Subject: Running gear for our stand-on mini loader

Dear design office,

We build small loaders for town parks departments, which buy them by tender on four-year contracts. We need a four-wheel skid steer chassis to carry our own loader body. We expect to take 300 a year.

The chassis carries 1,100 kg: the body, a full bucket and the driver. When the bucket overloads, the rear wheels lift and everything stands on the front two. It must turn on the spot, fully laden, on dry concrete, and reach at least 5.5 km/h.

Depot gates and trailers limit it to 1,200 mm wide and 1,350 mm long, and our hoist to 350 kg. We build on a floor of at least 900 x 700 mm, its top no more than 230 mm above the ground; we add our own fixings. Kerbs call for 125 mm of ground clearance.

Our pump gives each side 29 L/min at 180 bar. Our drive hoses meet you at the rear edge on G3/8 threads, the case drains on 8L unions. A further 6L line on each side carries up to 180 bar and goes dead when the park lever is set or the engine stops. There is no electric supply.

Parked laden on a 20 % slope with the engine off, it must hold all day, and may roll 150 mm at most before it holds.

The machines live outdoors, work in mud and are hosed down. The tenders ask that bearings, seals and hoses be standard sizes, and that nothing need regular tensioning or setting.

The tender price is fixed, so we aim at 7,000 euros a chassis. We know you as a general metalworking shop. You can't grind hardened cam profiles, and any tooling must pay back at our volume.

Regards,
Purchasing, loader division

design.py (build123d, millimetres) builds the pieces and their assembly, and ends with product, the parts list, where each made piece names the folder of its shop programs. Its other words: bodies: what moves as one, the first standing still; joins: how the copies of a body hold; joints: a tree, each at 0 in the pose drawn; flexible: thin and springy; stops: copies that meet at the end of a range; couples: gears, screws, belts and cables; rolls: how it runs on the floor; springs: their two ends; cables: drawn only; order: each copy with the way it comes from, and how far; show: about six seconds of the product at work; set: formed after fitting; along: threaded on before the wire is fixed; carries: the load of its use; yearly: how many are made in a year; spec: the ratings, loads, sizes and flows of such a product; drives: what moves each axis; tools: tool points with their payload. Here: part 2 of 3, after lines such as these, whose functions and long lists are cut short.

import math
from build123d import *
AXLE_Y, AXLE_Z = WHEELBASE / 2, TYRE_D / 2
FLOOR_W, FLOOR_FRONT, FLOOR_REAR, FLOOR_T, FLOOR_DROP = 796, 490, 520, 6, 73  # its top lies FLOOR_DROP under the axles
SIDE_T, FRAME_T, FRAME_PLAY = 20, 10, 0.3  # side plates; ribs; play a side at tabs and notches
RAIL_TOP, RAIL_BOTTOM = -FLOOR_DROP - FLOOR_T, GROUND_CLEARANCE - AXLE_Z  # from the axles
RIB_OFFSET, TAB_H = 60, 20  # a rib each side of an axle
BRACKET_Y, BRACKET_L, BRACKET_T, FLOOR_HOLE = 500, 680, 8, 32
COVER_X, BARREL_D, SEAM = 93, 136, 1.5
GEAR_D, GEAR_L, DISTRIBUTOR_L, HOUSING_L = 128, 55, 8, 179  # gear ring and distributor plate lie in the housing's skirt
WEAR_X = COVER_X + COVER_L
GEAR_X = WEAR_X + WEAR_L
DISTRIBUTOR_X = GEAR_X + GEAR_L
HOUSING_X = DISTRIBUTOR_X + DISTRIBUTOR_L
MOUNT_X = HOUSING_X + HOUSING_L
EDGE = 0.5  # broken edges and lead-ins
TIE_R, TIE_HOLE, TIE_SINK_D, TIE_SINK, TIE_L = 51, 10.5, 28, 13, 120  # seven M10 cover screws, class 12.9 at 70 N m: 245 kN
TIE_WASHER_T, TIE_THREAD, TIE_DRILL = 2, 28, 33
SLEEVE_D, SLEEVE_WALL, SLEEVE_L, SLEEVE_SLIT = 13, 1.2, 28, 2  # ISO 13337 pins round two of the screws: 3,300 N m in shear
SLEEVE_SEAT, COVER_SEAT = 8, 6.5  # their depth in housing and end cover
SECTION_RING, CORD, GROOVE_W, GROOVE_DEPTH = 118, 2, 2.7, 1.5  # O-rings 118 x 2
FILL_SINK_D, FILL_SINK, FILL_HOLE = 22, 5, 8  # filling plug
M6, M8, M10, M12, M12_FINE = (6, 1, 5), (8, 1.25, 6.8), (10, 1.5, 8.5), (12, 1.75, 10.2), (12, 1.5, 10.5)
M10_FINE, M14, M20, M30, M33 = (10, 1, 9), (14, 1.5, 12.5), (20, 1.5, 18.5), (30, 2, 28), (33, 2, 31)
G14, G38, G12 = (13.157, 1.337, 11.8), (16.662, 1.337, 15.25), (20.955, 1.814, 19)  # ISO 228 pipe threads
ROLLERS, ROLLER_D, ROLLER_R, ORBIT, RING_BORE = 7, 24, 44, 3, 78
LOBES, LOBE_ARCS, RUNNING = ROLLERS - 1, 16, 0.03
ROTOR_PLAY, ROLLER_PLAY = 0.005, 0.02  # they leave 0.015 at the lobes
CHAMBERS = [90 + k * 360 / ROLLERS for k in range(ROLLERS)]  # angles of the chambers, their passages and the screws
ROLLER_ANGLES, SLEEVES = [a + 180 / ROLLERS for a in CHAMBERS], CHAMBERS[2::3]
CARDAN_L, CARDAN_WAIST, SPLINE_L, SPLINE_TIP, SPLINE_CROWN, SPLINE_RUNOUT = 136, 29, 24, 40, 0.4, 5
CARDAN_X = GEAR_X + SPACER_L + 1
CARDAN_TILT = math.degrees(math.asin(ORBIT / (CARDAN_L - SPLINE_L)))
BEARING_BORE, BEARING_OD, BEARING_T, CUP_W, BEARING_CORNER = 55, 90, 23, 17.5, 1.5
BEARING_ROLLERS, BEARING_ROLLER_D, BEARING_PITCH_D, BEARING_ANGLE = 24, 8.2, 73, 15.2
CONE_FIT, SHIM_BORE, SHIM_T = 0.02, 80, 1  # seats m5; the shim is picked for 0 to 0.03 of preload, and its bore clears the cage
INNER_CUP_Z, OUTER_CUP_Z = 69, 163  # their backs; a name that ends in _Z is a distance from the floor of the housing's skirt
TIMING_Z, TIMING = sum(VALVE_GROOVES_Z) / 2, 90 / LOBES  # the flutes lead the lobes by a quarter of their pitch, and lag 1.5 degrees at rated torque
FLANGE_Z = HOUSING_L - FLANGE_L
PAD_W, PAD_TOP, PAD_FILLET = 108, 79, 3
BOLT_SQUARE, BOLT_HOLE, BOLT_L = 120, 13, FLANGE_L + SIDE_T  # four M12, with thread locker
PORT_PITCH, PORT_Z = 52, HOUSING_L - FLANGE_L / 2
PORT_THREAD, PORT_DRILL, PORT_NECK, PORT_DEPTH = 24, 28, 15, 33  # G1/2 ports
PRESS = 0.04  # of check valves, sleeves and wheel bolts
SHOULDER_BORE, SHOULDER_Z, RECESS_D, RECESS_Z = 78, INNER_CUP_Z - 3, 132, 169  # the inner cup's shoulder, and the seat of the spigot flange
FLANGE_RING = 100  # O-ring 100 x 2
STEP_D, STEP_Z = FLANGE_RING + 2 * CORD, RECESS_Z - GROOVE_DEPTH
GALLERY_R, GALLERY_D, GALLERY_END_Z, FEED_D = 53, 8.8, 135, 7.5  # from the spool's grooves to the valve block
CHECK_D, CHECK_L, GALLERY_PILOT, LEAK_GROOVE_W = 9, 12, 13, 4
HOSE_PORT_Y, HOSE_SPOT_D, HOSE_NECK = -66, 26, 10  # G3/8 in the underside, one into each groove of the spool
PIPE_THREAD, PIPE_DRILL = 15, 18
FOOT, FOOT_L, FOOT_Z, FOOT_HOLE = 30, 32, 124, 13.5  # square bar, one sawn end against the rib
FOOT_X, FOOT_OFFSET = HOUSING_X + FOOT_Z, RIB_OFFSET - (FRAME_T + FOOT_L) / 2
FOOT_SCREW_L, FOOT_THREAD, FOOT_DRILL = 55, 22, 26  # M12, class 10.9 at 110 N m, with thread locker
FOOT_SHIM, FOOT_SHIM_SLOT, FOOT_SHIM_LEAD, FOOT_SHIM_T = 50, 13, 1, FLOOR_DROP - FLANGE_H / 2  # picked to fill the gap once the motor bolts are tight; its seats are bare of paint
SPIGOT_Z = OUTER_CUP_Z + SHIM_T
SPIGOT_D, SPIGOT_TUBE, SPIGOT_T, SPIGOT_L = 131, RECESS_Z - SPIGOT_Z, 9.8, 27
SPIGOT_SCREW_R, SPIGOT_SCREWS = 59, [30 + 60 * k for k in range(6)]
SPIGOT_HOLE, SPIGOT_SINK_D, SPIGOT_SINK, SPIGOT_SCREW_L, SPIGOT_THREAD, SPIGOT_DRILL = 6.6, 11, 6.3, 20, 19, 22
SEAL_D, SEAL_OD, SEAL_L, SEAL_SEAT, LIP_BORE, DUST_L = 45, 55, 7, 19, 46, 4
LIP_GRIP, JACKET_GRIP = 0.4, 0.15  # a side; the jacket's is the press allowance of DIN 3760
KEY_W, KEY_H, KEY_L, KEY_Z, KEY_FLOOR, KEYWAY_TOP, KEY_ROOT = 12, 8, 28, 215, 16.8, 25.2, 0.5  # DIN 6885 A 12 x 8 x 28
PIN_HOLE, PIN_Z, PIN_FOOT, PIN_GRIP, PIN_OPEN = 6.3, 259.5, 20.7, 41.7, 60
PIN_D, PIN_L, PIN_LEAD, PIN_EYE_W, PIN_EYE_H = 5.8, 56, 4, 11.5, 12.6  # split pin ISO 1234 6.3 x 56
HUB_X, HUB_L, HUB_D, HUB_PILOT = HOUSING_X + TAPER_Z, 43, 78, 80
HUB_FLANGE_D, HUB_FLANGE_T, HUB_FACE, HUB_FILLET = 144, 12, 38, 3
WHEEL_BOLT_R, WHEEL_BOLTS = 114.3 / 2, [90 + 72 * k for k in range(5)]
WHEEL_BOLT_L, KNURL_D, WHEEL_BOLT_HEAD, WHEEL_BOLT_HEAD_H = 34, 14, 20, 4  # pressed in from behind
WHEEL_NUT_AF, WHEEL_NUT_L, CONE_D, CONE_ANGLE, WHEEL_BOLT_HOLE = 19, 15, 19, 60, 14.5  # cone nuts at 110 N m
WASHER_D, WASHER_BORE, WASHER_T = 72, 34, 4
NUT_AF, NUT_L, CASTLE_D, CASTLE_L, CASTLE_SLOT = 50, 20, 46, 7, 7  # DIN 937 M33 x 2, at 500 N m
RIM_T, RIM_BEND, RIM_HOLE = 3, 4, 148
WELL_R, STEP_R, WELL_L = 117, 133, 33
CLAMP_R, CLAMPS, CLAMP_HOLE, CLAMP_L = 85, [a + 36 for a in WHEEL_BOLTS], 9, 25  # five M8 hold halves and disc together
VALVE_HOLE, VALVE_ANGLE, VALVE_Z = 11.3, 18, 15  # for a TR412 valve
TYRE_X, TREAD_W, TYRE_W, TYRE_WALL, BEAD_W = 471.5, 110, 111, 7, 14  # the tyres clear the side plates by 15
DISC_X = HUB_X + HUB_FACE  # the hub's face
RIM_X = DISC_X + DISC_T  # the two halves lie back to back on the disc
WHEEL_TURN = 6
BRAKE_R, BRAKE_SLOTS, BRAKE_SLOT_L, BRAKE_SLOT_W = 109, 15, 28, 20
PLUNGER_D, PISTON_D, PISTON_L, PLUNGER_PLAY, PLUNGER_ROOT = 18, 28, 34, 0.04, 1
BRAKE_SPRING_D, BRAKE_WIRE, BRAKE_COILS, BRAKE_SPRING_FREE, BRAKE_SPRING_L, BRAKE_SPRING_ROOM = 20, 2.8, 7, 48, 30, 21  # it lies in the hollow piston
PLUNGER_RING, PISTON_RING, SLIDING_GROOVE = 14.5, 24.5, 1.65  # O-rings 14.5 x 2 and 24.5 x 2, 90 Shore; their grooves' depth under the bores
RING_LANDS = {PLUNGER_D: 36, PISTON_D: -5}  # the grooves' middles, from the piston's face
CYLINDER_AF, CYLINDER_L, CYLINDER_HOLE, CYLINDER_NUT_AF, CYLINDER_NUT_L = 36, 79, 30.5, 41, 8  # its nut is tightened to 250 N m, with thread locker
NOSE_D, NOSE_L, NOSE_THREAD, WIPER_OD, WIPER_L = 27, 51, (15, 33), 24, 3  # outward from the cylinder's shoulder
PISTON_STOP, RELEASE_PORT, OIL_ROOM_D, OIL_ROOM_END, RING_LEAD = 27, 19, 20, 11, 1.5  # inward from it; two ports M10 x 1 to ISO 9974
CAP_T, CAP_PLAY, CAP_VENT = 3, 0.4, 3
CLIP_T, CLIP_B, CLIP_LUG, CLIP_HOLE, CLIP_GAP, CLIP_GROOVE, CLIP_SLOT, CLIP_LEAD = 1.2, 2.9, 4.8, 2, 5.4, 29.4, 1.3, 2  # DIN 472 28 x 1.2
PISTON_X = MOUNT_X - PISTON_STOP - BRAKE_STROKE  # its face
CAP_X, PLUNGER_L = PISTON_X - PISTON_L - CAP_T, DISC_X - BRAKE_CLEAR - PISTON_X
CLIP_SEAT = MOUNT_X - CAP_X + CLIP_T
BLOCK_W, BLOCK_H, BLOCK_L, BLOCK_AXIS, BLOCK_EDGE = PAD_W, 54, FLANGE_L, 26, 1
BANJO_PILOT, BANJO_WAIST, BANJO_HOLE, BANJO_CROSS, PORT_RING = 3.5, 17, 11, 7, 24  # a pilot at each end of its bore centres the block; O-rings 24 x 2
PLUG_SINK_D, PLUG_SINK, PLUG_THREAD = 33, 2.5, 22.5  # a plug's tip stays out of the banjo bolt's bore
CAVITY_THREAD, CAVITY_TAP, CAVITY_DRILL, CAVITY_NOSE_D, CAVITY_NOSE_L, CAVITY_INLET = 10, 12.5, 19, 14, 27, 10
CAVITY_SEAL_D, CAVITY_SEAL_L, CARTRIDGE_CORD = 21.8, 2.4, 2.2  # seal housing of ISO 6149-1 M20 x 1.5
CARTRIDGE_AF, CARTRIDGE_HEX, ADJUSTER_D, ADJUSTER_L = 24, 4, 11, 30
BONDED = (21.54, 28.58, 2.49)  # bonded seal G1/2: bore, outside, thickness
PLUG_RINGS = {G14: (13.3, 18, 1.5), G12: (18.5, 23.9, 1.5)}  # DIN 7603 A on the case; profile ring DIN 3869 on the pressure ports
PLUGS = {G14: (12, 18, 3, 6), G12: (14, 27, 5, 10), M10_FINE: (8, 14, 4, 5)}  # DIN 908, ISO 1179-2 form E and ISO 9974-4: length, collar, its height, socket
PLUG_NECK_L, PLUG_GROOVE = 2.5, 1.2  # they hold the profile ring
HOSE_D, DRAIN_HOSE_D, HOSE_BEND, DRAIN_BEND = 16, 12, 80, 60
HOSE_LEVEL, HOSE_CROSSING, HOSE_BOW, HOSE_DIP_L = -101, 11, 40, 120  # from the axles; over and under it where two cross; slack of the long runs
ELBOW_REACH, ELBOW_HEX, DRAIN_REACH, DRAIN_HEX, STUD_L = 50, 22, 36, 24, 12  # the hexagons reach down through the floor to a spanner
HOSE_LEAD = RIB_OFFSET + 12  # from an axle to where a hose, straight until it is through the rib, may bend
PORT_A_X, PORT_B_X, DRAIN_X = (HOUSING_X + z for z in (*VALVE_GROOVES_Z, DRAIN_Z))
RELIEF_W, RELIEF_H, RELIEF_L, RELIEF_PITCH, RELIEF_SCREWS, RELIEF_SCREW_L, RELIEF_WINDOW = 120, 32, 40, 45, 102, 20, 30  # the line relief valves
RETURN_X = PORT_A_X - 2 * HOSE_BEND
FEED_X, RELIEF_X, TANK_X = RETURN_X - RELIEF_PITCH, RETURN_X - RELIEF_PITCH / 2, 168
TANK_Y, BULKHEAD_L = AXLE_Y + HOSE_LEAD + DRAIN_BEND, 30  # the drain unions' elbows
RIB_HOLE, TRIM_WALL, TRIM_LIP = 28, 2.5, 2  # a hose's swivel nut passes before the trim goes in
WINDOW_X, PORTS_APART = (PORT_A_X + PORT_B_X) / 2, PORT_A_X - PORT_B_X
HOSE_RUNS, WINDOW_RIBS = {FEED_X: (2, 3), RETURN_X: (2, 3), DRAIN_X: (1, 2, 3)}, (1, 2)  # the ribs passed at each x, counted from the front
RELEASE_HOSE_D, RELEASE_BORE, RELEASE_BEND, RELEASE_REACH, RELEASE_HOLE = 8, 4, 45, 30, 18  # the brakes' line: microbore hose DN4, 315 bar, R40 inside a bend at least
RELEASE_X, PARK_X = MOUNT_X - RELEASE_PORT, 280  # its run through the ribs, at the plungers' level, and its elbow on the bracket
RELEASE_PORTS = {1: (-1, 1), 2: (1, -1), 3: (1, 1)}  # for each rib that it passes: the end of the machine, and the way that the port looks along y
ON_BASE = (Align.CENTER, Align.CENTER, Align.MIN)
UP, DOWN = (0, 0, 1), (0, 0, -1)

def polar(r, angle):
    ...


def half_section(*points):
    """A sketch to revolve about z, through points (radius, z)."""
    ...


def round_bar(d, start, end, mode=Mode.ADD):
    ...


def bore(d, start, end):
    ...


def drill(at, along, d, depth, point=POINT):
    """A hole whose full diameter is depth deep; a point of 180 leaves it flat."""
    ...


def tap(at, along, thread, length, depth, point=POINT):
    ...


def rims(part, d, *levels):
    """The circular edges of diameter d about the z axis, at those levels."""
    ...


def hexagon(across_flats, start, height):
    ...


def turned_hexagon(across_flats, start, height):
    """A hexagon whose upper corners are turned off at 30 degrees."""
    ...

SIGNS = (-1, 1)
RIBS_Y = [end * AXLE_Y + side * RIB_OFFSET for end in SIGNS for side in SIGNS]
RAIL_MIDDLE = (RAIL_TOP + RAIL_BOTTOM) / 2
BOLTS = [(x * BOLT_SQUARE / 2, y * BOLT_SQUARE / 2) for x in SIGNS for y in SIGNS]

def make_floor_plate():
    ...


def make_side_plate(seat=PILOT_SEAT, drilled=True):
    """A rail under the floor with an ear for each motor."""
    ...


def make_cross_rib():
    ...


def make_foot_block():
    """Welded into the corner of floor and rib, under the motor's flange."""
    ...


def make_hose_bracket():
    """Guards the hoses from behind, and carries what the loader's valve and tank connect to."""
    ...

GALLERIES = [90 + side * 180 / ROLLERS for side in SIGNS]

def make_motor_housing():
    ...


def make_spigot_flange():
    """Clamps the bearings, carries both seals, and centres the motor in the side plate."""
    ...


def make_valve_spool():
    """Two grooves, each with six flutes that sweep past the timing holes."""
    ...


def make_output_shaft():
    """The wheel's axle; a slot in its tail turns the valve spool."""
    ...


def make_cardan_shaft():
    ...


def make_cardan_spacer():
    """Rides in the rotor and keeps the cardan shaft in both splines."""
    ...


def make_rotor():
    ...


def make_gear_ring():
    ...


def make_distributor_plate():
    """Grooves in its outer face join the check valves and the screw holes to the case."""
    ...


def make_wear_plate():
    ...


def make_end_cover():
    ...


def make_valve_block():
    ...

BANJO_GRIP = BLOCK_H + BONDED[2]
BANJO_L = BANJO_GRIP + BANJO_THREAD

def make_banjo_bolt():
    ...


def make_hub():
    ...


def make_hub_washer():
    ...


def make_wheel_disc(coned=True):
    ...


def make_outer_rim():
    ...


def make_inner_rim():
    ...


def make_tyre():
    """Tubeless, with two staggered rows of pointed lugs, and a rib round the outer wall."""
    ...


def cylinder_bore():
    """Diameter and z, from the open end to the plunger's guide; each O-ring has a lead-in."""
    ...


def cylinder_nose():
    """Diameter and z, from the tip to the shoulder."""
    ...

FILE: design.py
def make_brake_cylinder():
    """Its nose passes through the side plate and guides the plunger up to the wheel disc."""
    with BuildPart() as cylinder:
        add(hexagon(CYLINDER_AF, -CYLINDER_L, CYLINDER_L))
        revolve(half_section((0, NOSE_L), *[(d / 2, z) for d, z in cylinder_nose()], (0, 0)), Axis.Z)
        revolve(half_section((0, -CYLINDER_L), *[(d / 2, z) for d, z in cylinder_bore()], (PLUNGER_D / 2, NOSE_L), (0, NOSE_L)), Axis.Z, mode=Mode.SUBTRACT)
        bore(CLIP_GROOVE, -CLIP_SEAT, CLIP_SLOT - CLIP_SEAT)
        with Locations((0, 0, CLIP_SLOT - CLIP_SEAT)):  # leads the piston's O-ring out of the circlip's groove
            Cone(CLIP_GROOVE / 2, PISTON_D / 2, CLIP_LEAD, align=ON_BASE, mode=Mode.SUBTRACT)
        bore(WIPER_OD, NOSE_L - WIPER_L, NOSE_L)
        chamfer(rims(cylinder, WIPER_OD, NOSE_L), EDGE)
        drill((0, CYLINDER_AF / 2, -RELEASE_PORT), (0, -1, 0), M10_FINE[0], CYLINDER_AF, 180)
    return cylinder.part


def make_brake_plunger():
    """Greased. The piston's face, on z = 0, is its stop when applied."""
    pin, piston = PLUNGER_D - PLUNGER_PLAY, PISTON_D - PLUNGER_PLAY
    with BuildPart() as plunger:
        round_bar(piston, -PISTON_L, 0)
        round_bar(pin, 0, PLUNGER_L)
        bore(BRAKE_SPRING_ROOM, -PISTON_L, BRAKE_SPRING_L - PISTON_L)
        fillet(rims(plunger, pin, 0), PLUNGER_ROOT)
        fillet(rims(plunger, BRAKE_SPRING_ROOM, BRAKE_SPRING_L - PISTON_L), EDGE)
        chamfer(rims(plunger, piston, -PISTON_L, 0) + rims(plunger, BRAKE_SPRING_ROOM, -PISTON_L), EDGE)
        chamfer(rims(plunger, pin, PLUNGER_L), 2 * EDGE)
        with BuildSketch(Plane.XZ):
            with Locations(*[(d / 2, z) for d, z in RING_LANDS.items()]):
                RectangleRounded(2 * SLIDING_GROOVE, GROOVE_W, EDGE)
        revolve(axis=Axis.Z, mode=Mode.SUBTRACT)
    return plunger.part


def make_brake_spring():
    """As it sits with the brake released."""
    with BuildPart() as spring:
        round_bar(BRAKE_SPRING_D, 0, BRAKE_SPRING_L)
        bore(BRAKE_SPRING_D - 2 * BRAKE_WIRE, 0, BRAKE_SPRING_L)
    return spring.part


def make_brake_cap():
    """Seats the spring."""
    with BuildPart() as cap:
        with BuildSketch():
            Circle((PISTON_D - CAP_PLAY) / 2)
            Circle(CAP_VENT / 2, mode=Mode.SUBTRACT)
        extrude(amount=CAP_T)
    return cap.part


# ---------------------------------------------------------------- bought parts

def make_ring(inside, outside, thickness):
    with BuildPart() as ring:
        round_bar(outside, 0, thickness)
        bore(inside, 0, thickness)
    return ring.part


def make_o_ring(inside, cord):
    with BuildPart() as ring:
        Torus((inside + cord) / 2, cord / 2)
    return ring.part


def make_socket_screw(d, length, head, height, key):
    with BuildPart() as screw:
        round_bar(d, -length, 0)
        round_bar(head, 0, height)
        chamfer(rims(screw, d, -length) + rims(screw, head, height), d / 12)
        add(hexagon(key, height - d / 2, d / 2), mode=Mode.SUBTRACT)
    return screw.part


def make_wheel_bolt():
    """Its knurl, drawn plain, fills the hub's flange."""
    with BuildPart() as bolt:
        round_bar(WHEEL_BOLT_HEAD, -WHEEL_BOLT_HEAD_H, 0)
        round_bar(KNURL_D + PRESS, 0, HUB_FLANGE_T - 1)
        round_bar(M12_FINE[0], 0, WHEEL_BOLT_L)
        chamfer(rims(bolt, WHEEL_BOLT_HEAD, -WHEEL_BOLT_HEAD_H) + rims(bolt, M12_FINE[0], WHEEL_BOLT_L), 2 * EDGE)
        chamfer(rims(bolt, KNURL_D + PRESS, HUB_FLANGE_T - 1), EDGE)
    return bolt.part


CONE_SLOPE = math.tan(math.radians(CONE_ANGLE / 2))
CONE_SUNK = (CONE_D - WHEEL_BOLT_HOLE - 2 * EDGE) / 2 / CONE_SLOPE  # the nut's tip under the disc's face


def make_wheel_nut():
    tip = CONE_D / 2 - CONE_SUNK * CONE_SLOPE
    with BuildPart() as nut:
        add(turned_hexagon(WHEEL_NUT_AF, 0, WHEEL_NUT_L))
        Cone(tip, tip + WHEEL_NUT_L * CONE_SLOPE, WHEEL_NUT_L, align=ON_BASE, mode=Mode.INTERSECT)
        bore(M12_FINE[0], 0, WHEEL_NUT_L)
    return nut.part


def make_button_screw():
    """ISO 7380 M8"""
    with BuildPart() as screw:
        with BuildSketch(Plane.XZ):
            with BuildLine():
                Polyline((3, 4.4), (0, 4.4), (0, -CLAMP_L), (4, -CLAMP_L), (4, 0), (7, 0), (7, 0.7))
                RadiusArc((7, 0.7), (3, 4.4), -8)
            make_face()
        revolve(axis=Axis.Z)
        add(hexagon(5, 1.8, 3), mode=Mode.SUBTRACT)
    return screw.part


def make_nut(d, across_flats, height, collar=0):
    with BuildPart() as nut:
        add(turned_hexagon(across_flats, 0, height))
        if collar:
            round_bar(0.9 * across_flats, height, height + collar)
        bore(d, 0, height + collar)
    return nut.part


def make_castle_nut():
    with BuildPart() as nut:
        add(turned_hexagon(NUT_AF, 0, NUT_L - CASTLE_L))
        round_bar(CASTLE_D, 0, NUT_L)
        bore(M33[0], 0, NUT_L)
        with Locations((0, 0, NUT_L - CASTLE_L)), PolarLocations(0, 3, angular_range=180):
            Box(CASTLE_SLOT, 2 * NUT_AF, CASTLE_L, align=ON_BASE, mode=Mode.SUBTRACT)
    return nut.part


def make_split_pin():
    """ISO 1234: half-round wire folded to an eye, whose foot is at z = 0, with its legs opened beyond the nut."""
    gap = 0.01 * PIN_D  # half the play between the legs
    r, h = (PIN_EYE_W - PIN_D) / 2 + gap, PIN_EYE_H - PIN_EYE_W / 2  # inside of the eye, and its centre
    r_foot = (h * h + gap * gap - r * r) / (2 * (r - gap))
    x, z = (r_foot + gap) * r / (r_foot + r), r_foot * h / (r_foot + r)
    with BuildPart() as pin:
        for side, length in ((1, PIN_L + PIN_LEAD), (-1, PIN_L)):
            with BuildSketch() as section:
                Circle(PIN_D / 2)
                with Locations((side * (gap - PIN_D), 0)):
                    Rectangle(2 * PIN_D, 2 * PIN_D, mode=Mode.SUBTRACT)
            turn = math.radians(PIN_OPEN)
            bent, tail = (side * (gap + PIN_D - PIN_D * math.cos(turn)), -PIN_GRIP - PIN_D * math.sin(turn)), length - PIN_GRIP - PIN_D * turn
            with BuildLine(Plane.XZ) as leg:
                Line((side * gap, 0), (side * gap, -PIN_GRIP))
                TangentArc((side * gap, -PIN_GRIP), bent, tangent=(0, -1))
                Line(bent, (bent[0] + side * tail * math.sin(turn), bent[1] - tail * math.cos(turn)))
            sweep(section.sketch, path=leg.line)
        with BuildLine(Plane.XZ) as eye_line:
            foot = TangentArc((-gap, 0), (-x, z), tangent=(0, 1))
            eye = TangentArc((-x, z), (x, z), tangent=foot % 1)
            TangentArc((x, z), (gap, 0), tangent=eye % 1)
        sweep(section.sketch, path=eye_line.line)
    return pin.part


def make_circlip():
    """DIN 472, as it lies in its groove; it thins toward its lugs."""
    outer = CLIP_GROOVE / 2
    reach, across = outer - CLIP_LUG + CLIP_HOLE, CLIP_GAP / 2 + CLIP_HOLE  # a plier hole from the middle of the ring, and of the gap
    turn = math.asin(across / reach)
    with BuildPart() as clip:
        with BuildSketch() as flat:
            Circle(outer + CLIP_B)
            with Locations((0, -0.2 * CLIP_B)):
                Circle(outer - 0.8 * CLIP_B, mode=Mode.SUBTRACT)
            with Locations(Rot(0, 0, math.degrees(turn))), Locations((-CLIP_GAP / 4, -outer)):
                Rectangle(2 * CLIP_HOLE + CLIP_GAP / 2, 2 * CLIP_LUG)
            mirror(about=Plane.YZ)
            Circle(outer, mode=Mode.INTERSECT)
            Rectangle(CLIP_GAP, 2 * outer, align=(Align.CENTER, Align.MAX), mode=Mode.SUBTRACT)
            fillet(flat.vertices(), 0.2 * CLIP_B)
            with Locations(*[(side * across, -reach * math.cos(turn)) for side in SIGNS]):
                Circle(CLIP_HOLE / 2, mode=Mode.SUBTRACT)
        extrude(amount=CLIP_T)
    return clip.part


def make_foot_shim():
    """Its slot opens toward +x."""
    with BuildPart() as shim:
        with BuildSketch():
            RectangleRounded(FOOT_SHIM, FOOT_SHIM, 3)
            with Locations((FOOT_SHIM / 2, 0)):
                SlotCenterToCenter(FOOT_SHIM, FOOT_SHIM_SLOT, mode=Mode.SUBTRACT)
        extrude(amount=FOOT_SHIM_T)
    return shim.part


def make_key():
    with BuildPart() as key:
        with BuildSketch():
            SlotOverall(KEY_L, KEY_W)
        extrude(amount=KEY_H)
        chamfer(key.edges().group_by(Axis.Z)[0], KEY_ROOT)
    return key.part


def make_roller():
    with BuildPart() as roller:
        round_bar(ROLLER_D - ROLLER_PLAY, 0, GEAR_L - RUNNING)
        chamfer(roller.edges().filter_by(GeomType.CIRCLE), 0.2)
    return roller.part


def make_sleeve():
    """Slotted spring pin, as it lies in its holes."""
    with BuildPart() as sleeve:
        round_bar(SLEEVE_D + PRESS, 0, SLEEVE_L)
        chamfer(sleeve.edges().filter_by(GeomType.CIRCLE), EDGE)
        bore(SLEEVE_D - 2 * SLEEVE_WALL, 0, SLEEVE_L)
        Box(SLEEVE_D, SLEEVE_SLIT, SLEEVE_L, align=(Align.MIN, Align.CENTER, Align.MIN), mode=Mode.SUBTRACT)
    return sleeve.part


# A bearing stands on the back of its cup. Rollers and raceways are cones that meet at one apex on the axis.
BEARING_TAPER = math.degrees(BEARING_ROLLER_D / (BEARING_PITCH_D + BEARING_ROLLER_D) * math.sin(math.radians(BEARING_ANGLE)))  # half that of a roller
BEARING_LEAN, RIBS_Z = BEARING_ANGLE - BEARING_TAPER, (0.13 * BEARING_T, 0.81 * BEARING_T)
BEARING_APEX = sum(RIBS_Z) / 2 - BEARING_PITCH_D / 2 / math.tan(math.radians(BEARING_LEAN))


def raceway(angle, z):
    return (z - BEARING_APEX) * math.tan(math.radians(angle))


def make_bearing_cup():
    with BuildPart() as cup:
        round_bar(BEARING_OD, 0, CUP_W)
        fillet(rims(cup, BEARING_OD, 0), BEARING_CORNER)
        Cone(*[raceway(BEARING_ANGLE, z) + RUNNING for z in (0, CUP_W)], CUP_W, align=ON_BASE, mode=Mode.SUBTRACT)
    return cup.part


def make_bearing_cone():
    """With its rollers and cage."""
    (low, high), roller = RIBS_Z, BEARING_ROLLER_D
    small, large = (raceway(BEARING_LEAN - BEARING_TAPER, z) + 2 * RUNNING for z in RIBS_Z)
    middle, length = BEARING_PITCH_D / 2 / math.sin(math.radians(BEARING_LEAN)), high - low
    cage = [(raceway(BEARING_LEAN, z) + share * roller, z) for z, share in ((low - 1.5, 0.05), (low - 1.5, 0.17), (high + 1.5, 0.17), (high + 1.5, 0.05))]
    with BuildPart() as cone:
        revolve(half_section((BEARING_BORE / 2, 0), (small + 0.12 * roller, 0), (small + 0.12 * roller, low), (small, low), (large, high),
                             (large + 0.3 * roller, high), (large + 0.3 * roller, BEARING_T), (BEARING_BORE / 2, BEARING_T)), Axis.Z)
        fillet(rims(cone, BEARING_BORE, BEARING_T), BEARING_CORNER)
        with PolarLocations(0, BEARING_ROLLERS), Locations(Pos(0, 0, BEARING_APEX) * Rot(0, BEARING_LEAN, 0) * Pos(0, 0, middle)):
            Cone(*[(middle + end * length / 2) * math.tan(math.radians(BEARING_TAPER)) for end in SIGNS], length)
        revolve(half_section(*cage), Axis.Z)
    return cone.part


def make_lip_seal(length, shaft=SEAL_D, seat=SEAL_OD):
    """The lip faces z = 0; lip and jacket are drawn into what they press. The steel case under the jacket's 0.7 of rubber is drawn as rubber"""
    r = shaft / 2 - LIP_GRIP
    h = seat / 2 + JACKET_GRIP - r
    shape = [(0.9, 0), (1, 0.1), (1, 1), (0.2, 1), (0.2, 0.7), (0, 0.3), (0.2, 0.05), (0.4, 0.05), (0.4, 0.65), (0.7, 0.65), (0.7, 0)]
    with BuildPart() as seal:
        revolve(half_section(*[(r + a * h, b * length) for a, b in shape]), Axis.Z)
    return seal.part


def make_check_valve():
    with BuildPart() as valve:
        round_bar(CHECK_D + PRESS, 0, CHECK_L)
        chamfer(rims(valve, CHECK_D + PRESS, 0), EDGE)
        bore(6, 0, CHECK_L - 4)
        bore(3.5, 0, CHECK_L)
        with Locations((0, 0, CHECK_L - 5.6)):
            Sphere(2.5)
    return valve.part


def make_plug(thread):
    length, collar, height, key = PLUGS[thread]
    with BuildPart() as plug:
        round_bar(thread[0], -length, 0)
        round_bar(collar, 0, height)
        chamfer(rims(plug, thread[0], -length) + rims(plug, collar, height), EDGE)
        add(hexagon(key, height - 7, 7), mode=Mode.SUBTRACT)
    return plug.part


def make_port_plug():
    """Its collar seats on the block, and squeezes the profile ring that lies in its groove."""
    neck, groove, _ = PLUG_RINGS[G12]
    blank = make_plug(G12)
    with BuildPart() as plug:
        add(blank)
        revolve(half_section((neck / 2, -PLUG_NECK_L), (groove / 2, -PLUG_NECK_L), (groove / 2, PLUG_GROOVE), (neck / 2, PLUG_GROOVE)), Axis.Z, mode=Mode.SUBTRACT)
    return plug.part


def make_relief_cartridge():
    """Opens from its nose to the room round its neck. The O-ring under its hexagon is drawn as part of it, and that on its nose is left off"""
    with BuildPart() as cartridge:
        add(turned_hexagon(CARTRIDGE_AF, 0, CARTRIDGE_HEX))
        add(turned_hexagon(17, CARTRIDGE_HEX, 5))  # the adjuster's lock nut
        round_bar(ADJUSTER_D, 0, ADJUSTER_L)
        round_bar(M20[0], -CAVITY_THREAD, 0)
        with Locations((0, 0, -CAVITY_SEAL_L / 2)):
            Torus((CAVITY_SEAL_D - CARTRIDGE_CORD) / 2, CARTRIDGE_CORD / 2)
        round_bar(CAVITY_NOSE_D - RUNNING, 1 - CAVITY_NOSE_L, 0)
        chamfer(rims(cartridge, ADJUSTER_D, ADJUSTER_L) + rims(cartridge, CAVITY_NOSE_D - RUNNING, 1 - CAVITY_NOSE_L), EDGE)
        add(hexagon(5, ADJUSTER_L - 4, 4), mode=Mode.SUBTRACT)
        bore(6, -CAVITY_NOSE_L, -CAVITY_DRILL)
        drill((-CAVITY_NOSE_D / 2, 0, -CAVITY_THREAD - 4), (1, 0, 0), 4, CAVITY_NOSE_D, 180)
    return cartridge.part


def make_hose_elbow(thread, across_flats, hexagon_h, height, reach, hose, stud=STUD_L, ways=1, wall=4):
    """Stud along -z; swivel nut and crimped hose tail along x, and along -x too on a tee."""
    nut = Rot(0, 0, 30) * turned_hexagon(hose + 6, 0.32 * reach, 0.25 * reach)
    with BuildPart() as elbow:
        round_bar(thread[0], -stud, 0)
        add(turned_hexagon(across_flats, 0, hexagon_h))
        round_bar(hose, 0, height)
        with Locations((0, 0, height)):
            Sphere(hose / 2 + 1)
            with PolarLocations(0, ways), Locations(Rot(0, 90, 0)):
                Cylinder(hose / 2 - 0.5, reach, align=ON_BASE)
                add(nut)
                with Locations((0, 0, 0.6 * reach)):
                    Cylinder(hose / 2 + 2.5, 0.4 * reach, align=ON_BASE)
        drill((0, 0, -stud), UP, hose - 2 * wall + 1, stud + height + 2)
        drill((reach, 0, height), (-1, 0, 0), hose - 2 * wall, ways * reach)
    return elbow.part

def make_pressure_union():
    """Stud along -z; swivel nut and crimped hose tail along +z."""
    with BuildPart() as union:
        round_bar(G38[0], -STUD_L, 0)
        add(turned_hexagon(22, 0, 7))
        add(turned_hexagon(22, 10, 14))
        round_bar(HOSE_D - 1, 0, ELBOW_REACH)
        round_bar(HOSE_D + 5, 0.6 * ELBOW_REACH, ELBOW_REACH)
        chamfer(rims(union, G38[0], -STUD_L) + rims(union, HOSE_D + 5, ELBOW_REACH), 2 * EDGE)
        bore(HOSE_D - 7, -STUD_L, ELBOW_REACH)
    return union.part


def make_release_union():
    """Stud along -z; swivel nut and crimped hose tail along +z."""
    stud = PLUGS[M10_FINE][0]
    with BuildPart() as union:
        round_bar(M10_FINE[0], -stud, 0)
        add(turned_hexagon(14, 0, 6))
        add(turned_hexagon(14, 8, 9))
        round_bar(RELEASE_HOSE_D, 0, RELEASE_REACH)
        round_bar(RELEASE_HOSE_D + 3, 0.6 * RELEASE_REACH, RELEASE_REACH)
        chamfer(rims(union, M10_FINE[0], -stud) + rims(union, RELEASE_HOSE_D + 3, RELEASE_REACH), EDGE)
        bore(RELEASE_BORE, -stud, RELEASE_REACH)
    return union.part


def make_line_relief_valve():
    """Both lines of a side pass through it along z; a cartridge each way opens one into the other. It is screwed on at z = 0."""
    with BuildPart() as valve:
        Box(RELIEF_W, RELIEF_H, RELIEF_L, align=ON_BASE)
        chamfer(valve.edges().filter_by(Axis.Z), 4 * EDGE)
        cap = turned_hexagon(17, RELIEF_L, 18)
        with GridLocations(RELIEF_W - 24, 0, 2, 1):
            add(cap)
        for side in SIGNS:
            drill((side * RELIEF_PITCH / 2, 0, 0), UP, G38[0], PIPE_THREAD, 180)
            tap((side * RELIEF_PITCH / 2, 0, RELIEF_L), DOWN, G38, PIPE_THREAD, RELIEF_L)
            tap((side * RELIEF_SCREWS / 2, 0, 0), UP, M8, PIPE_THREAD, PIPE_DRILL)
    return valve.part


def make_trim(length, hole=RIB_HOLE):
    """Rubber channel round the edge of a hole or slot in a rib that lies on z = 0."""
    with BuildPart() as trim:
        for grow, start, height, mode in ((0, 0, FRAME_T, Mode.ADD), (TRIM_LIP, -TRIM_LIP, TRIM_LIP, Mode.ADD), (TRIM_LIP, FRAME_T, TRIM_LIP, Mode.ADD),
                                          (-TRIM_WALL, -TRIM_LIP, FRAME_T + 2 * TRIM_LIP, Mode.SUBTRACT)):
            with BuildSketch(Plane.XY.offset(start)):
                SlotCenterToCenter(length, hole + 2 * grow) if length else Circle(hole / 2 + grow)
            extrude(amount=height, mode=mode)
    return trim.part


def make_tyre_valve():
    """TR412; the rim's wall lies between z = -RIM_T and 0."""
    neck = VALVE_HOLE / 2 + 0.2
    with BuildPart() as valve:
        revolve(half_section((0, -8), (9, -8), (9, -RIM_T), (neck, -RIM_T), (neck, 0), (7, 0.8), (4, 12), (4, 16), (4.8, 16), (4.8, 26), (0, 26)), Axis.Z)
    return valve.part


# ---------------------------------------------------------------- places

CORNERS = {"front left": (-1, -1), "front right": (1, -1), "rear left": (-1, 1), "rear right": (1, 1)}  # side, end
AXLES = [Plane((0, end * AXLE_Y, AXLE_Z), x_dir=(0, side, 0), z_dir=(side, 0, 0)).location for side, end in CORNERS.values()]
ROTOR_TURN = WHEEL_TURN - TIMING
ORBIT_ANGLE = CHAMBERS[0] - LOBES * ROTOR_TURN
TURNED, FLIPPED, UPRIGHT = Rot(0, 0, WHEEL_TURN), Rot(0, 180, 0), Rot(-90, 0, 0)
HOUSING = Pos(0, 0, HOUSING_X)
SPIGOT = HOUSING * Pos(0, 0, SPIGOT_Z)
SHAFT = HOUSING * TURNED
ROTOR = Pos(*polar(ORBIT, ORBIT_ANGLE), GEAR_X + RUNNING / 2) * Rot(0, 0, ROTOR_TURN)
CARDAN = (Pos(0, 0, CARDAN_X + CARDAN_L - SPLINE_L / 2) * Rot(0, 0, ORBIT_ANGLE) * Rot(0, -CARDAN_TILT, 0)
          * Rot(0, 0, ROTOR_TURN - ORBIT_ANGLE) * Pos(0, 0, SPLINE_L / 2 - CARDAN_L))
BLOCK = HOUSING * Pos(0, PAD_TOP, PORT_Z)
PORTS = [BLOCK * Pos(side * PORT_PITCH / 2, 0, 0) for side in SIGNS]
GAUGE_PORTS = [BLOCK * Pos(side * (BLOCK_W / 2 - PLUG_SINK), BLOCK_AXIS, 0) * Rot(0, side * 90, 0) for side in SIGNS]
BEARINGS = [HOUSING * Pos(0, 0, INNER_CUP_Z), HOUSING * Pos(0, 0, OUTER_CUP_Z) * FLIPPED]
SLEEVES_X = [HOUSING_X + SLEEVE_SEAT - SLEEVE_L, WEAR_X - COVER_SEAT]
DISH = TURNED * Pos(0, 0, RIM_X + 2 * RIM_T)
SECTION_RINGS_X = [WEAR_X - GROOVE_DEPTH / 2, GEAR_X + GROOVE_DEPTH / 2, DISTRIBUTOR_X - GROOVE_DEPTH / 2, HOUSING_X - GROOVE_DEPTH / 2]
ACROSS = Rot(90, 0, 0)  # a flat piece stood up across the machine, its thickness toward -y
RIB_PASSES = [(side * x, rib) for side in SIGNS for x, ribs in HOSE_RUNS.items() for rib in ribs]
WINDOWS = [(side * WINDOW_X, rib) for side in SIGNS for rib in WINDOW_RIBS]
RELEASE_PASSES = [(side * RELEASE_X, rib) for side in SIGNS for rib in RELEASE_PORTS]
FEET = [Pos(side * FOOT_OFFSET, -FLOOR_DROP, FOOT_X) * UPRIGHT * Rot(0, 0, -90) for side in SIGNS]  # on the floor, with z up and x outboard
BRAKE = Pos(0, -BRAKE_R, 0)
PLUNGER = BRAKE * Pos(0, 0, PISTON_X)


def at_corners(piece, *places):
    """A copy at each of the places on each axle, corner by corner."""
    return [axle * place * piece for axle in AXLES for place in places]


def pattern(r, angles, x):
    return [Pos(*polar(r, a), x) for a in angles]


def on_bracket(x, y=BRACKET_Y, level=HOSE_LEVEL):
    """Left and right at a hose's level, with z toward the front and x outboard."""
    return [Plane((side * x, y, AXLE_Z + level), x_dir=(side, 0, 0), z_dir=(0, -1, 0)).location for side in SIGNS]


def in_ribs(trim, passes, level=HOSE_LEVEL):
    return [Pos(x, RIBS_Y[rib] + FRAME_T / 2, AXLE_Z + level) * ACROSS * trim for x, rib in passes]


def under_motor(side, end, x, level):
    """A port in the underside, with z down and x toward the other axle."""
    return Plane((side * x, end * AXLE_Y, AXLE_Z + level), x_dir=(0, -end, 0), z_dir=DOWN).location


def release_port(side, end, way):
    """A port of a brake cylinder, with z pointing out of it."""
    return Plane((side * RELEASE_X, end * AXLE_Y + way * CYLINDER_AF / 2, AXLE_Z - BRAKE_R), x_dir=UP, z_dir=(0, way, 0)).location


if __name__ == "__main__":
    side_plate, cross_rib, line_relief, pressure_union = make_side_plate(), make_cross_rib(), make_line_relief_valve(), make_pressure_union()
    hose_elbow = make_hose_elbow(G38, 22, ELBOW_HEX, HOSE_PORT_Y - HOSE_LEVEL, ELBOW_REACH, HOSE_D)
    drain_elbow, drain_tee = (make_hose_elbow(G14, 19, DRAIN_HEX, HOSE_PORT_Y - HOSE_LEVEL, DRAIN_REACH, DRAIN_HOSE_D, ways=ways) for ways in (1, 2))
    drain_union, drain_nut = make_hose_elbow(M14, 19, 7, BRACKET_Y - TANK_Y, DRAIN_REACH, DRAIN_HOSE_D, BULKHEAD_L), make_nut(M14[0], 21, 7)
    relief_screw = make_socket_screw(M8[0], RELIEF_SCREW_L, 13, 8, 6)
    release_union, release_plug, release_nut = make_release_union(), make_plug(M10_FINE), make_nut(M12_FINE[0], 18, 6)
    release_elbow = make_hose_elbow(M12_FINE, 17, 7, BRACKET_Y - TANK_Y, RELEASE_REACH, RELEASE_HOSE_D, BULKHEAD_L, wall=(RELEASE_HOSE_D - RELEASE_BORE) / 2)
    assembly = Compound(children=[
        Pos(0, 0, AXLE_Z + RAIL_TOP) * make_floor_plate(),  # Floor plate-1
        *[Plane((side * MOUNT_X, 0, AXLE_Z), x_dir=(0, side, 0), z_dir=(side, 0, 0)).location * side_plate for side in SIGNS],  # Side plate
        *[Pos(0, y + FRAME_T / 2, AXLE_Z + RAIL_MIDDLE) * ACROSS * cross_rib for y in RIBS_Y],  # Cross rib
        Pos(0, BRACKET_Y + BRACKET_T, AXLE_Z + HOSE_LEVEL) * ACROSS * make_hose_bracket(),  # Hose bracket-1
        *at_corners(make_foot_block(), *[p * Pos(0, 0, -FLOOR_T - FOOT) for p in FEET]),  # Foot block
        *in_ribs(make_trim(0), RIB_PASSES),  # Rib trim
        *in_ribs(make_trim(PORTS_APART), WINDOWS),  # Window trim
        *[place * line_relief for place in on_bracket(RELIEF_X)],  # Line relief valve
        *[place * Pos(side * RELIEF_SCREWS / 2, 0, -BRACKET_T) * FLIPPED * relief_screw for place in on_bracket(RELIEF_X) for side in SIGNS],  # Line relief screw
        *[place * Pos(side * RELIEF_PITCH / 2, 0, RELIEF_L) * pressure_union for place in on_bracket(RELIEF_X) for side in SIGNS],  # Pressure union
        *[place * drain_union for place in on_bracket(TANK_X)],  # Drain union
        *[place * FLIPPED * drain_nut for place in on_bracket(TANK_X, BRACKET_Y + BRACKET_T)],  # Drain union nut
        *at_corners(make_motor_housing(), HOUSING),  # Motor housing
        *at_corners(make_spigot_flange(), SPIGOT),  # Spigot flange
        *at_corners(make_output_shaft(), SHAFT),  # Output shaft
        *at_corners(make_valve_spool(), SHAFT),  # Valve spool
        *at_corners(make_cardan_shaft(), CARDAN),  # Cardan shaft
        *at_corners(make_cardan_spacer(), ROTOR * Pos(0, 0, 0.2)),  # Cardan spacer
        *at_corners(make_rotor(), ROTOR),  # Rotor
        *at_corners(make_roller(), *pattern(ROLLER_R, ROLLER_ANGLES, GEAR_X + RUNNING / 2)),  # Roller
        *at_corners(make_gear_ring(), Pos(0, 0, GEAR_X)),  # Gear ring
        *at_corners(make_distributor_plate(), Pos(0, 0, DISTRIBUTOR_X)),  # Distributor plate
        *at_corners(make_wear_plate(), Pos(0, 0, WEAR_X)),  # Wear plate
        *at_corners(make_end_cover(), Pos(0, 0, COVER_X)),  # End cover
        *at_corners(make_o_ring(SECTION_RING, CORD), *[Pos(0, 0, x) for x in SECTION_RINGS_X]),  # Section O-ring
        *at_corners(make_sleeve(), *[Rot(0, 0, a) * Pos(TIE_R, 0, x) for x in SLEEVES_X for a in SLEEVES]),  # Dowel sleeve
        *at_corners(make_ring(10.5, 20, TIE_WASHER_T), *pattern(TIE_R, CHAMBERS, COVER_X + TIE_SINK - TIE_WASHER_T)),  # Cover washer
        *at_corners(make_socket_screw(10, TIE_L, 16, 10, 8), *[p * FLIPPED for p in pattern(TIE_R, CHAMBERS, COVER_X + TIE_SINK - TIE_WASHER_T)]),  # Cover screw
        *at_corners(make_ring(*PLUG_RINGS[G14]), Pos(0, 0, COVER_X + FILL_SINK) * FLIPPED),  # Filling plug seal
        *at_corners(make_plug(G14), Pos(0, 0, COVER_X + FILL_SINK - PLUG_RINGS[G14][2]) * FLIPPED),  # Filling plug
        *at_corners(make_bearing_cup(), *BEARINGS),  # Bearing cup
        *at_corners(make_bearing_cone(), *BEARINGS),  # Bearing cone
        *at_corners(make_ring(SHIM_BORE, BEARING_OD - 0.2, SHIM_T), HOUSING * Pos(0, 0, OUTER_CUP_Z)),  # Bearing shim
        *at_corners(make_lip_seal(SEAL_L), SPIGOT * Pos(0, 0, SEAL_SEAT - SEAL_L)),  # Shaft seal
        *at_corners(make_lip_seal(DUST_L), SPIGOT * Pos(0, 0, SPIGOT_L) * FLIPPED),  # Dust seal
        *at_corners(make_o_ring(FLANGE_RING, CORD), HOUSING * Pos(0, 0, STEP_Z + GROOVE_DEPTH / 2)),  # Flange O-ring
        *at_corners(make_check_valve(), *[p * FLIPPED for p in pattern(GALLERY_R, GALLERIES, HOUSING_X + CHECK_L)]),  # Check valve
        *at_corners(make_socket_screw(6, SPIGOT_SCREW_L, 10, 6, 5), *pattern(SPIGOT_SCREW_R, SPIGOT_SCREWS, HOUSING_X + RECESS_Z + SPIGOT_T - SPIGOT_SINK)),  # Spigot screw
        *at_corners(make_socket_screw(12, BOLT_L, 18, 7, 8), *[Pos(x, y, HOUSING_X + FLANGE_Z) * FLIPPED for x, y in BOLTS]),  # Motor bolt
        *at_corners(make_foot_shim(), *FEET),  # Foot shim
        *at_corners(make_socket_screw(12, FOOT_SCREW_L, 18, 12, 10), *[p * Pos(0, 0, -FLOOR_T - FOOT) * FLIPPED for p in FEET]),  # Foot screw
        *at_corners(make_valve_block(), BLOCK),  # Valve block
        *at_corners(make_o_ring(PORT_RING, CORD), *[p * UPRIGHT * Pos(0, 0, GROOVE_DEPTH / 2) for p in PORTS]),  # Port O-ring
        *at_corners(make_ring(*BONDED), *[p * UPRIGHT * Pos(0, 0, BLOCK_H) for p in PORTS]),  # Banjo seal
        *at_corners(make_banjo_bolt(), *[p * UPRIGHT * Pos(0, 0, BANJO_GRIP) for p in PORTS]),  # Banjo bolt
        *at_corners(make_relief_cartridge(), *[p * Pos(0, BLOCK_AXIS, -BLOCK_L / 2) * FLIPPED for p in PORTS]),  # Relief cartridge
        *at_corners(make_ring(*PLUG_RINGS[G12]), *[p * Pos(0, 0, PLUG_GROOVE - PLUG_RINGS[G12][2]) for p in GAUGE_PORTS]),  # Port plug seal
        *at_corners(make_port_plug(), *GAUGE_PORTS),  # Port plug
        *[under_motor(*corner, x, HOSE_PORT_Y) * hose_elbow for corner in CORNERS.values() for x in (PORT_A_X, PORT_B_X)],  # Hose elbow
        *[under_motor(side, -1, DRAIN_X, HOSE_PORT_Y) * drain_elbow for side in SIGNS],  # Drain elbow
        *[under_motor(side, 1, DRAIN_X, HOSE_PORT_Y) * drain_tee for side in SIGNS],  # Drain tee
        *at_corners(make_brake_cylinder(), BRAKE * Pos(0, 0, MOUNT_X) * Rot(0, 0, 90)),  # Brake cylinder
        *at_corners(make_nut(M30[0], CYLINDER_NUT_AF, CYLINDER_NUT_L), BRAKE * Pos(0, 0, MOUNT_X + SIDE_T)),  # Cylinder nut
        *at_corners(make_lip_seal(WIPER_L, PLUNGER_D, WIPER_OD), BRAKE * Pos(0, 0, MOUNT_X + NOSE_L) * FLIPPED),  # Plunger wiper
        *at_corners(make_brake_plunger(), PLUNGER),  # Brake plunger
        *at_corners(make_o_ring(PLUNGER_RING, CORD), PLUNGER * Pos(0, 0, RING_LANDS[PLUNGER_D])),  # Plunger O-ring
        *at_corners(make_o_ring(PISTON_RING, CORD), PLUNGER * Pos(0, 0, RING_LANDS[PISTON_D])),  # Piston O-ring
        *at_corners(make_brake_spring(), BRAKE * Pos(0, 0, CAP_X + CAP_T)),  # Brake spring
        *at_corners(make_brake_cap(), BRAKE * Pos(0, 0, CAP_X)),  # Brake cap
        *at_corners(make_circlip(), BRAKE * Pos(0, 0, CAP_X - CLIP_T)),  # Brake circlip
        *[release_port(side, *port) * release_union for side in SIGNS for port in RELEASE_PORTS.values()],  # Release union
        *[release_port(side, -1, -1) * release_plug for side in SIGNS],  # Bleed plug
        *in_ribs(make_trim(0, RELEASE_HOLE), RELEASE_PASSES, -BRAKE_R),  # Release trim
        *[place * release_elbow for place in on_bracket(PARK_X, level=-BRAKE_R)],  # Release elbow
        *[place * FLIPPED * release_nut for place in on_bracket(PARK_X, BRACKET_Y + BRACKET_T, -BRAKE_R)],  # Release elbow nut
        *at_corners(make_key(), SHAFT * Pos(0, KEY_FLOOR, KEY_Z) * UPRIGHT * Rot(0, 0, 90)),  # Shaft key
        *at_corners(make_hub(), TURNED * Pos(0, 0, HUB_X) * Rot(0, 0, WHEEL_BOLTS[0])),  # Hub
        *at_corners(make_hub_washer(), Pos(0, 0, HUB_X + HUB_L)),  # Hub washer
        *at_corners(make_castle_nut(), TURNED * Pos(0, 0, HUB_X + HUB_L + WASHER_T)),  # Castle nut
        *at_corners(make_split_pin(), SHAFT * Pos(0, PIN_FOOT, PIN_Z) * UPRIGHT),  # Split pin
        *at_corners(make_wheel_bolt(), *[TURNED * p for p in pattern(WHEEL_BOLT_R, WHEEL_BOLTS, DISC_X - HUB_FLANGE_T)]),  # Wheel bolt
        *at_corners(make_wheel_nut(), *[TURNED * p for p in pattern(WHEEL_BOLT_R, WHEEL_BOLTS, RIM_X - CONE_SUNK)]),  # Wheel nut
        *at_corners(make_wheel_disc(), TURNED * Pos(0, 0, DISC_X)),  # Wheel disc
        *at_corners(make_outer_rim(), DISH),  # Outer rim
        *at_corners(make_inner_rim(), TURNED * Pos(0, 0, RIM_X) * FLIPPED),  # Inner rim
        *at_corners(make_button_screw(), *[DISH * p for p in pattern(CLAMP_R, CLAMPS, 0)]),  # Rim screw
        *at_corners(make_nut(8, 13, 6.8, 2.4), *[TURNED * p * FLIPPED for p in pattern(CLAMP_R, CLAMPS, DISC_X)]),  # Rim nut
        *at_corners(make_tyre_valve(), DISH * Rot(0, 0, VALVE_ANGLE) * Pos(WELL_R, 0, VALVE_Z) * Rot(0, -90, 0)),  # Tyre valve
        *at_corners(make_tyre(), TURNED * Pos(0, 0, TYRE_X)),  # Tyre
    ])


# ---------------------------------------------------------------- product

PER_CORNER = {"Roller": ROLLERS, "Section O-ring": 4, "Dowel sleeve": 4, "Cover washer": ROLLERS, "Cover screw": ROLLERS, "Bearing cup": 2, "Bearing cone": 2,
              "Check valve": 2, "Spigot screw": 6, "Motor bolt": 4, "Port O-ring": 2, "Banjo seal": 2, "Banjo bolt": 2, "Relief cartridge": 2,
              "Port plug seal": 2, "Port plug": 2, "Hose elbow": 2, "Wheel bolt": 5, "Wheel nut": 5, "Rim screw": 5, "Rim nut": 5, "Foot block": 2, "Foot shim": 2, "Foot screw": 2}


def copies(corner, *pieces):
    """The names of those pieces' copies at one corner."""
    k = list(CORNERS).index(corner)
    return [f"{piece}-{k * PER_CORNER.get(piece, 1) + n + 1}" for piece in pieces for n in range(PER_CORNER.get(piece, 1))]


def every(piece, count):
    return [f"{piece}-{n + 1}" for n in range(count)]


def rounded(vector):
    return [round(v, 4) for v in vector]


def hinge(name, on, moves, place):
    """About the z axis of a place, pointing to -x, so that a positive turn drives toward +y."""
    axis = Plane(place).z_dir
    return {"name": name, "type": "hinge", "on": on, "moves": moves, "at": rounded(place.position), "axis": rounded(axis if axis.X < 0 else -axis)}


def corner_steps(corner):
    side, end = CORNERS[corner]
    outboard, inboard, above, below = [side, 0, 0], [-side, 0, 0], [0, 0, 1], [0, 0, -1]
    axle = AXLES[list(CORNERS).index(corner)]

    def put(names, way=None, travel=None):
        names = copies(corner, names) if isinstance(names, str) else names
        return {"put": names, "from": way, "travel": travel} if way else {"put": names}

    def toward(angle):
        return rounded(Plane(axle * Rot(0, 0, angle)).x_dir)

    def group(name, steps):
        return {"group": f"{corner} {name}", "steps": steps}

    rings, bearings = copies(corner, "Section O-ring"), list(zip(copies(corner, "Bearing cup"), copies(corner, "Bearing cone")))
    sleeves, motor_bolts = copies(corner, "Dowel sleeve"), copies(corner, "Motor bolt")
    shaft = [put("Output shaft"), put(list(bearings[0]), inboard, 35), put(list(bearings[1]), outboard, 130)]
    spigot = [put("Spigot flange"), put("Shaft seal", inboard, 25), put("Dust seal", outboard, 15)]
    gear_set = [put(copies(corner, "Gear ring", "Roller", "Rotor")), put([rings[2]], outboard, 10), put([rings[1]], inboard, 10)]
    block = [put("Valve block"), put("Relief cartridge", inboard, 35), put("Port O-ring", below, 10)]
    for n, angle in enumerate((180, 0)):
        plug = [put([copies(corner, "Port plug")[n]]), put([copies(corner, "Port plug seal")[n]], toward(angle + 180), 20)]
        block += [group(f"plug {n + 1}", plug), put([f"@{corner} plug {n + 1}"], toward(angle), 25)]
    motor = [put("Motor housing"), put("Check valve", inboard, 80), put(sleeves[:2], inboard, 75), group("shaft", shaft), put([f"@{corner} shaft"], outboard, 125),
             put("Bearing shim", outboard, 110), put("Flange O-ring", outboard, 100),
             group("spigot", spigot), put([f"@{corner} spigot"], outboard, 110), put("Spigot screw", outboard, 35), put("Valve spool", inboard, 135),
             group("distributor", [put("Distributor plate"), put([rings[3]], outboard, 10)]), put([f"@{corner} distributor"], inboard, 75), put("Cardan shaft", inboard, 170),
             group("gear set", gear_set), put([f"@{corner} gear set"], inboard, 70), put("Cardan spacer", inboard, 30), put(sleeves[2:], inboard, 15), put("Wear plate", inboard, 30),
             group("cover", [put("End cover"), put([rings[0]], outboard, 10)]), put([f"@{corner} cover"], inboard, 20),
             put("Cover washer", inboard, 20), put("Cover screw", inboard, 140), put("Filling plug seal", inboard, 15), put("Filling plug", inboard, 25),
             group("block", block), put([f"@{corner} block"], above, 30), put("Banjo seal", above, 10), put("Banjo bolt", above, 80),
             put("Shaft key", toward(90 + WHEEL_TURN), 15)]
    wheel = [put("Outer rim"), put("Inner rim", inboard, 40), put("Wheel disc", inboard, 45), put("Rim screw", outboard, 30), put("Rim nut", inboard, 20),
             put("Tyre valve", toward(VALVE_ANGLE + WHEEL_TURN), 40), put("Tyre", inboard, 125)]
    plunger = [put("Brake plunger"), put("Piston O-ring", outboard, 100), put("Plunger O-ring", outboard, 60)]
    brake = [put("Brake cylinder"), put("Plunger wiper", outboard, 10), group("plunger", plunger), put([f"@{corner} plunger"], inboard, 135),
             put("Brake spring", inboard, 45), put("Brake cap", inboard, 15), put("Brake circlip", inboard, 10)]
    return [group("motor", motor), {"put": [f"@{corner} motor"], "path": [[-side * 90, 0, 0], [0, 0, 220]]},
            *[{"put": bolts, "path": [[-side * (BOLT_L + 5), 0, 0], [0, side * way * 30, 0], [0, 0, 220]]} for way, bolts in zip(SIGNS, (motor_bolts[:2], motor_bolts[2:]))],
            *[{"put": [shim], "path": [[-side * (FOOT_SHIM + 5), 0, 0], [0, side * way * 60, 0], [0, 0, 220]]} for way, shim in zip(SIGNS, copies(corner, "Foot shim"))],
            put("Foot screw", below, 85),
            group("brake", brake), {"put": [f"@{corner} brake"], "path": [[-side * (NOSE_L + 5), 0, 0], [0, 0, -60]]}, put("Cylinder nut", outboard, 40),
            put("Hose elbow", below, 85), put([f"Drain {'elbow' if end < 0 else 'tee'}-{SIGNS.index(side) + 1}"], below, 80),
            group("hub", [put("Hub"), put("Wheel bolt", inboard, 65)]), put([f"@{corner} hub"], outboard, 80),
            put("Hub washer", outboard, 35), put("Castle nut", outboard, 30), put("Split pin", toward(90 + WHEEL_TURN), 65),
            group("wheel", wheel), put([f"@{corner} wheel"], outboard, 70), put("Wheel nut", outboard, 30)]


def release_steps():
    """Each union goes in through the hole in its rib, and the trim follows it."""
    ways = [way for side in SIGNS for _, way in RELEASE_PORTS.values()]
    steps = [{"put": every("Bleed plug", 2), "path": [[0, -STUD_L, 0], [0, 0, -60]]}]
    for piece, travel in (("Release union", RIB_OFFSET), ("Release trim", 20)):
        steps += [{"put": [name for name, w in zip(every(piece, len(ways)), ways) if w == way], "path": [[0, way * travel, 0], [0, 0, -60]]} for way in SIGNS]
    return steps


def through(side, points):
    """A hose's way on one side, from (x, y, height over the hoses' level, heading in degrees from +x)."""
    return [["frame", rounded((side * x, y, AXLE_Z + HOSE_LEVEL + z)), rounded((side * polar(1, heading)[0], polar(1, heading)[1], 0))] for x, y, z, heading in points]


def hose_bend(x, y, z, heading, radius, turn):
    """Points every 30 degrees round a level bend that starts there; a positive turn goes anticlockwise."""
    hand = math.copysign(1, turn)
    centre = complex(x, y) + complex(*polar(radius, heading + hand * 90))
    headings = [heading + hand * a for a in range(0, abs(turn) + 1, 30)]
    return [(p.real, p.imag, z, h) for h in headings for p in [centre + complex(*polar(radius, h - hand * 90))]]

def hoses(side):
    rear, front = 90, -90
    tail, free, union, swing = AXLE_Y - ELBOW_REACH, AXLE_Y - HOSE_LEAD, BRACKET_Y - RELIEF_L - ELBOW_REACH, (PORT_B_X - FEED_X) / 2
    inward = hose_bend(PORT_B_X, -free, 0, rear, swing, 90)
    feed = [(PORT_B_X, -tail, 0, rear), *inward[:-1], *hose_bend(*inward[-1], swing, -90), (FEED_X, free, 0, rear), (FEED_X, union, 0, rear)]
    link = [(PORT_A_X, -tail, 0, rear), (PORT_A_X, -free, 0, rear), (WINDOW_X - HOSE_BOW, 0, HOSE_CROSSING, rear), (PORT_B_X, free, 0, rear), (PORT_B_X, tail, 0, rear)]
    back = [(PORT_A_X, tail, 0, front), (PORT_A_X, free, 0, front), *hose_bend(PORT_A_X, free - HOSE_DIP_L, -HOSE_CROSSING, front, HOSE_BEND, -180),
            (RETURN_X, free, 0, rear), (RETURN_X, union, 0, rear)]
    drain = [(DRAIN_X - bow, y, 0, rear) for bow, y in ((0, DRAIN_REACH - AXLE_Y), (0, -free), (HOSE_BOW, 0), (0, free), (0, AXLE_Y - DRAIN_REACH))]
    tank = [(DRAIN_X, AXLE_Y + DRAIN_REACH, 0, rear), *hose_bend(DRAIN_X, AXLE_Y + HOSE_LEAD, 0, rear, DRAIN_BEND, 90), (TANK_X + DRAIN_REACH, TANK_Y, 0, 180)]
    low, port = -BRAKE_R - HOSE_LEVEL, CYLINDER_AF / 2 + RELEASE_REACH
    release = [(RELEASE_X - bow, y, low, rear) for bow, y in ((0, port - AXLE_Y), (0, -free), (HOSE_BOW, 0), (0, free), (0, AXLE_Y - port))]
    park = [(RELEASE_X, AXLE_Y + port, low, rear), *hose_bend(RELEASE_X, TANK_Y - RELEASE_BEND, low, rear, RELEASE_BEND, 90), (PARK_X + RELEASE_REACH, TANK_Y, low, 180)]
    runs = (HOSE_D, (feed, link, back)), (DRAIN_HOSE_D, (drain, tank)), (RELEASE_HOSE_D, (release, park))
    return [{"d": d, "finish": "black rubber", "through": through(side, way)} for d, ways in runs for way in ways]


def thread(size, start, end, male=True, x=0):
    return {"male": male, "d": size[0], "pitch": size[1], "from": [x, 0, start], "to": [x, 0, end]}


def made(material, finish):
    return {"material": material, "finish": finish}


def bought(name, material, finish, grams, *threads):
    return {"bought": name, "material": material, "finish": finish, "grams": grams, **({"threads": list(threads)} if threads else {})}


FRAME_STEEL, HARD_STEEL, TOUGH_STEEL = "structural steel S355", "case-hardening steel 16MnCr5", "alloy steel 42CrMo4"
BLACK, BLACK_ZINC, BRIGHT, ZINC, YELLOW_ZINC, RUBBER = "#161616 paint", "#222222 zinc", "bright steel", "zinc steel", "#dad49c zinc", "black rubber"
BEARING = "taper roller bearing 32011, 55 x 90 x 23"
GEAR_SET = "roller gear set for orbital motors, 450 cm3, 128 x 55, keyed 14-tooth spline, 60 HRC, form ground and matched"
MADE = {
    "Floor plate": made(FRAME_STEEL, "#94ea5e paint"), "Side plate": made(FRAME_STEEL, BLACK), "Cross rib": made(FRAME_STEEL, BLACK), "Hose bracket": made(FRAME_STEEL, BLACK),
    "Motor housing": made("ductile iron", BLACK), "Spigot flange": made("steel C45", BLACK_ZINC), "Output shaft": made(HARD_STEEL, BRIGHT),
    "Valve spool": made(HARD_STEEL, BRIGHT), "Cardan shaft": made(HARD_STEEL, BRIGHT), "Cardan spacer": made("steel C45", BRIGHT),
    "Distributor plate": made(HARD_STEEL, BRIGHT), "Wear plate": made(HARD_STEEL, BLACK), "End cover": made("steel C45", BLACK),
    "Valve block": made("steel C45", YELLOW_ZINC), "Banjo bolt": made("steel C45", ZINC), "Hub": made(TOUGH_STEEL, BLACK), "Wheel disc": made(FRAME_STEEL, BLACK),
    "Outer rim": made(FRAME_STEEL, BLACK), "Inner rim": made(FRAME_STEEL, BLACK), "Hub washer": made(FRAME_STEEL, YELLOW_ZINC),
    "Foot block": made(FRAME_STEEL, BLACK), "Brake cylinder": made(TOUGH_STEEL, BLACK_ZINC), "Brake plunger": made("stainless steel 420", BRIGHT),
    "Brake spring": made("spring steel", ZINC), "Brake cap": made(FRAME_STEEL, ZINC),
}
for name, piece in MADE.items():
    piece["folder"] = name.lower().replace(" ", "_")
MADE["Banjo bolt"]["threads"] = [thread(G12, -BANJO_L, -BANJO_GRIP)]
MADE["Motor housing"]["threads"] = [{"male": False, "d": G12[0], "pitch": G12[1], "from": [side * PORT_PITCH / 2, PAD_TOP, PORT_Z], "to": [side * PORT_PITCH / 2, PAD_TOP - PORT_THREAD, PORT_Z]} for side in SIGNS]

bodies, joints, couples, drives, flows, stops, springs = {"frame": ["Floor plate-1"]}, [], [], [], [], [], []
RIBS, RIB_TRIMS = every("Cross rib", len(RIBS_Y)), every("Rib trim", len(RIB_PASSES)) + every("Window trim", len(WINDOWS))
LATE_TRIMS = [trim for trim, (x, _) in zip(RIB_TRIMS, RIB_PASSES) if abs(x) in (FEED_X, RETURN_X)]  # wrapped round the feed and return hoses once their nuts are through
joins = [["Floor plate-1", other, "weld"] for other in (*every("Side plate", 2), "Hose bracket-1", *RIBS)]  # 5 mm MIG fillets, from below
joins += [[rib, plate, "weld"] for rib in RIBS for plate in every("Side plate", 2)]
joins += [[trim, RIBS[rib], "snap"] for trim, (_, rib) in zip(RIB_TRIMS + every("Release trim", len(RELEASE_PASSES)), RIB_PASSES + WINDOWS + RELEASE_PASSES)]
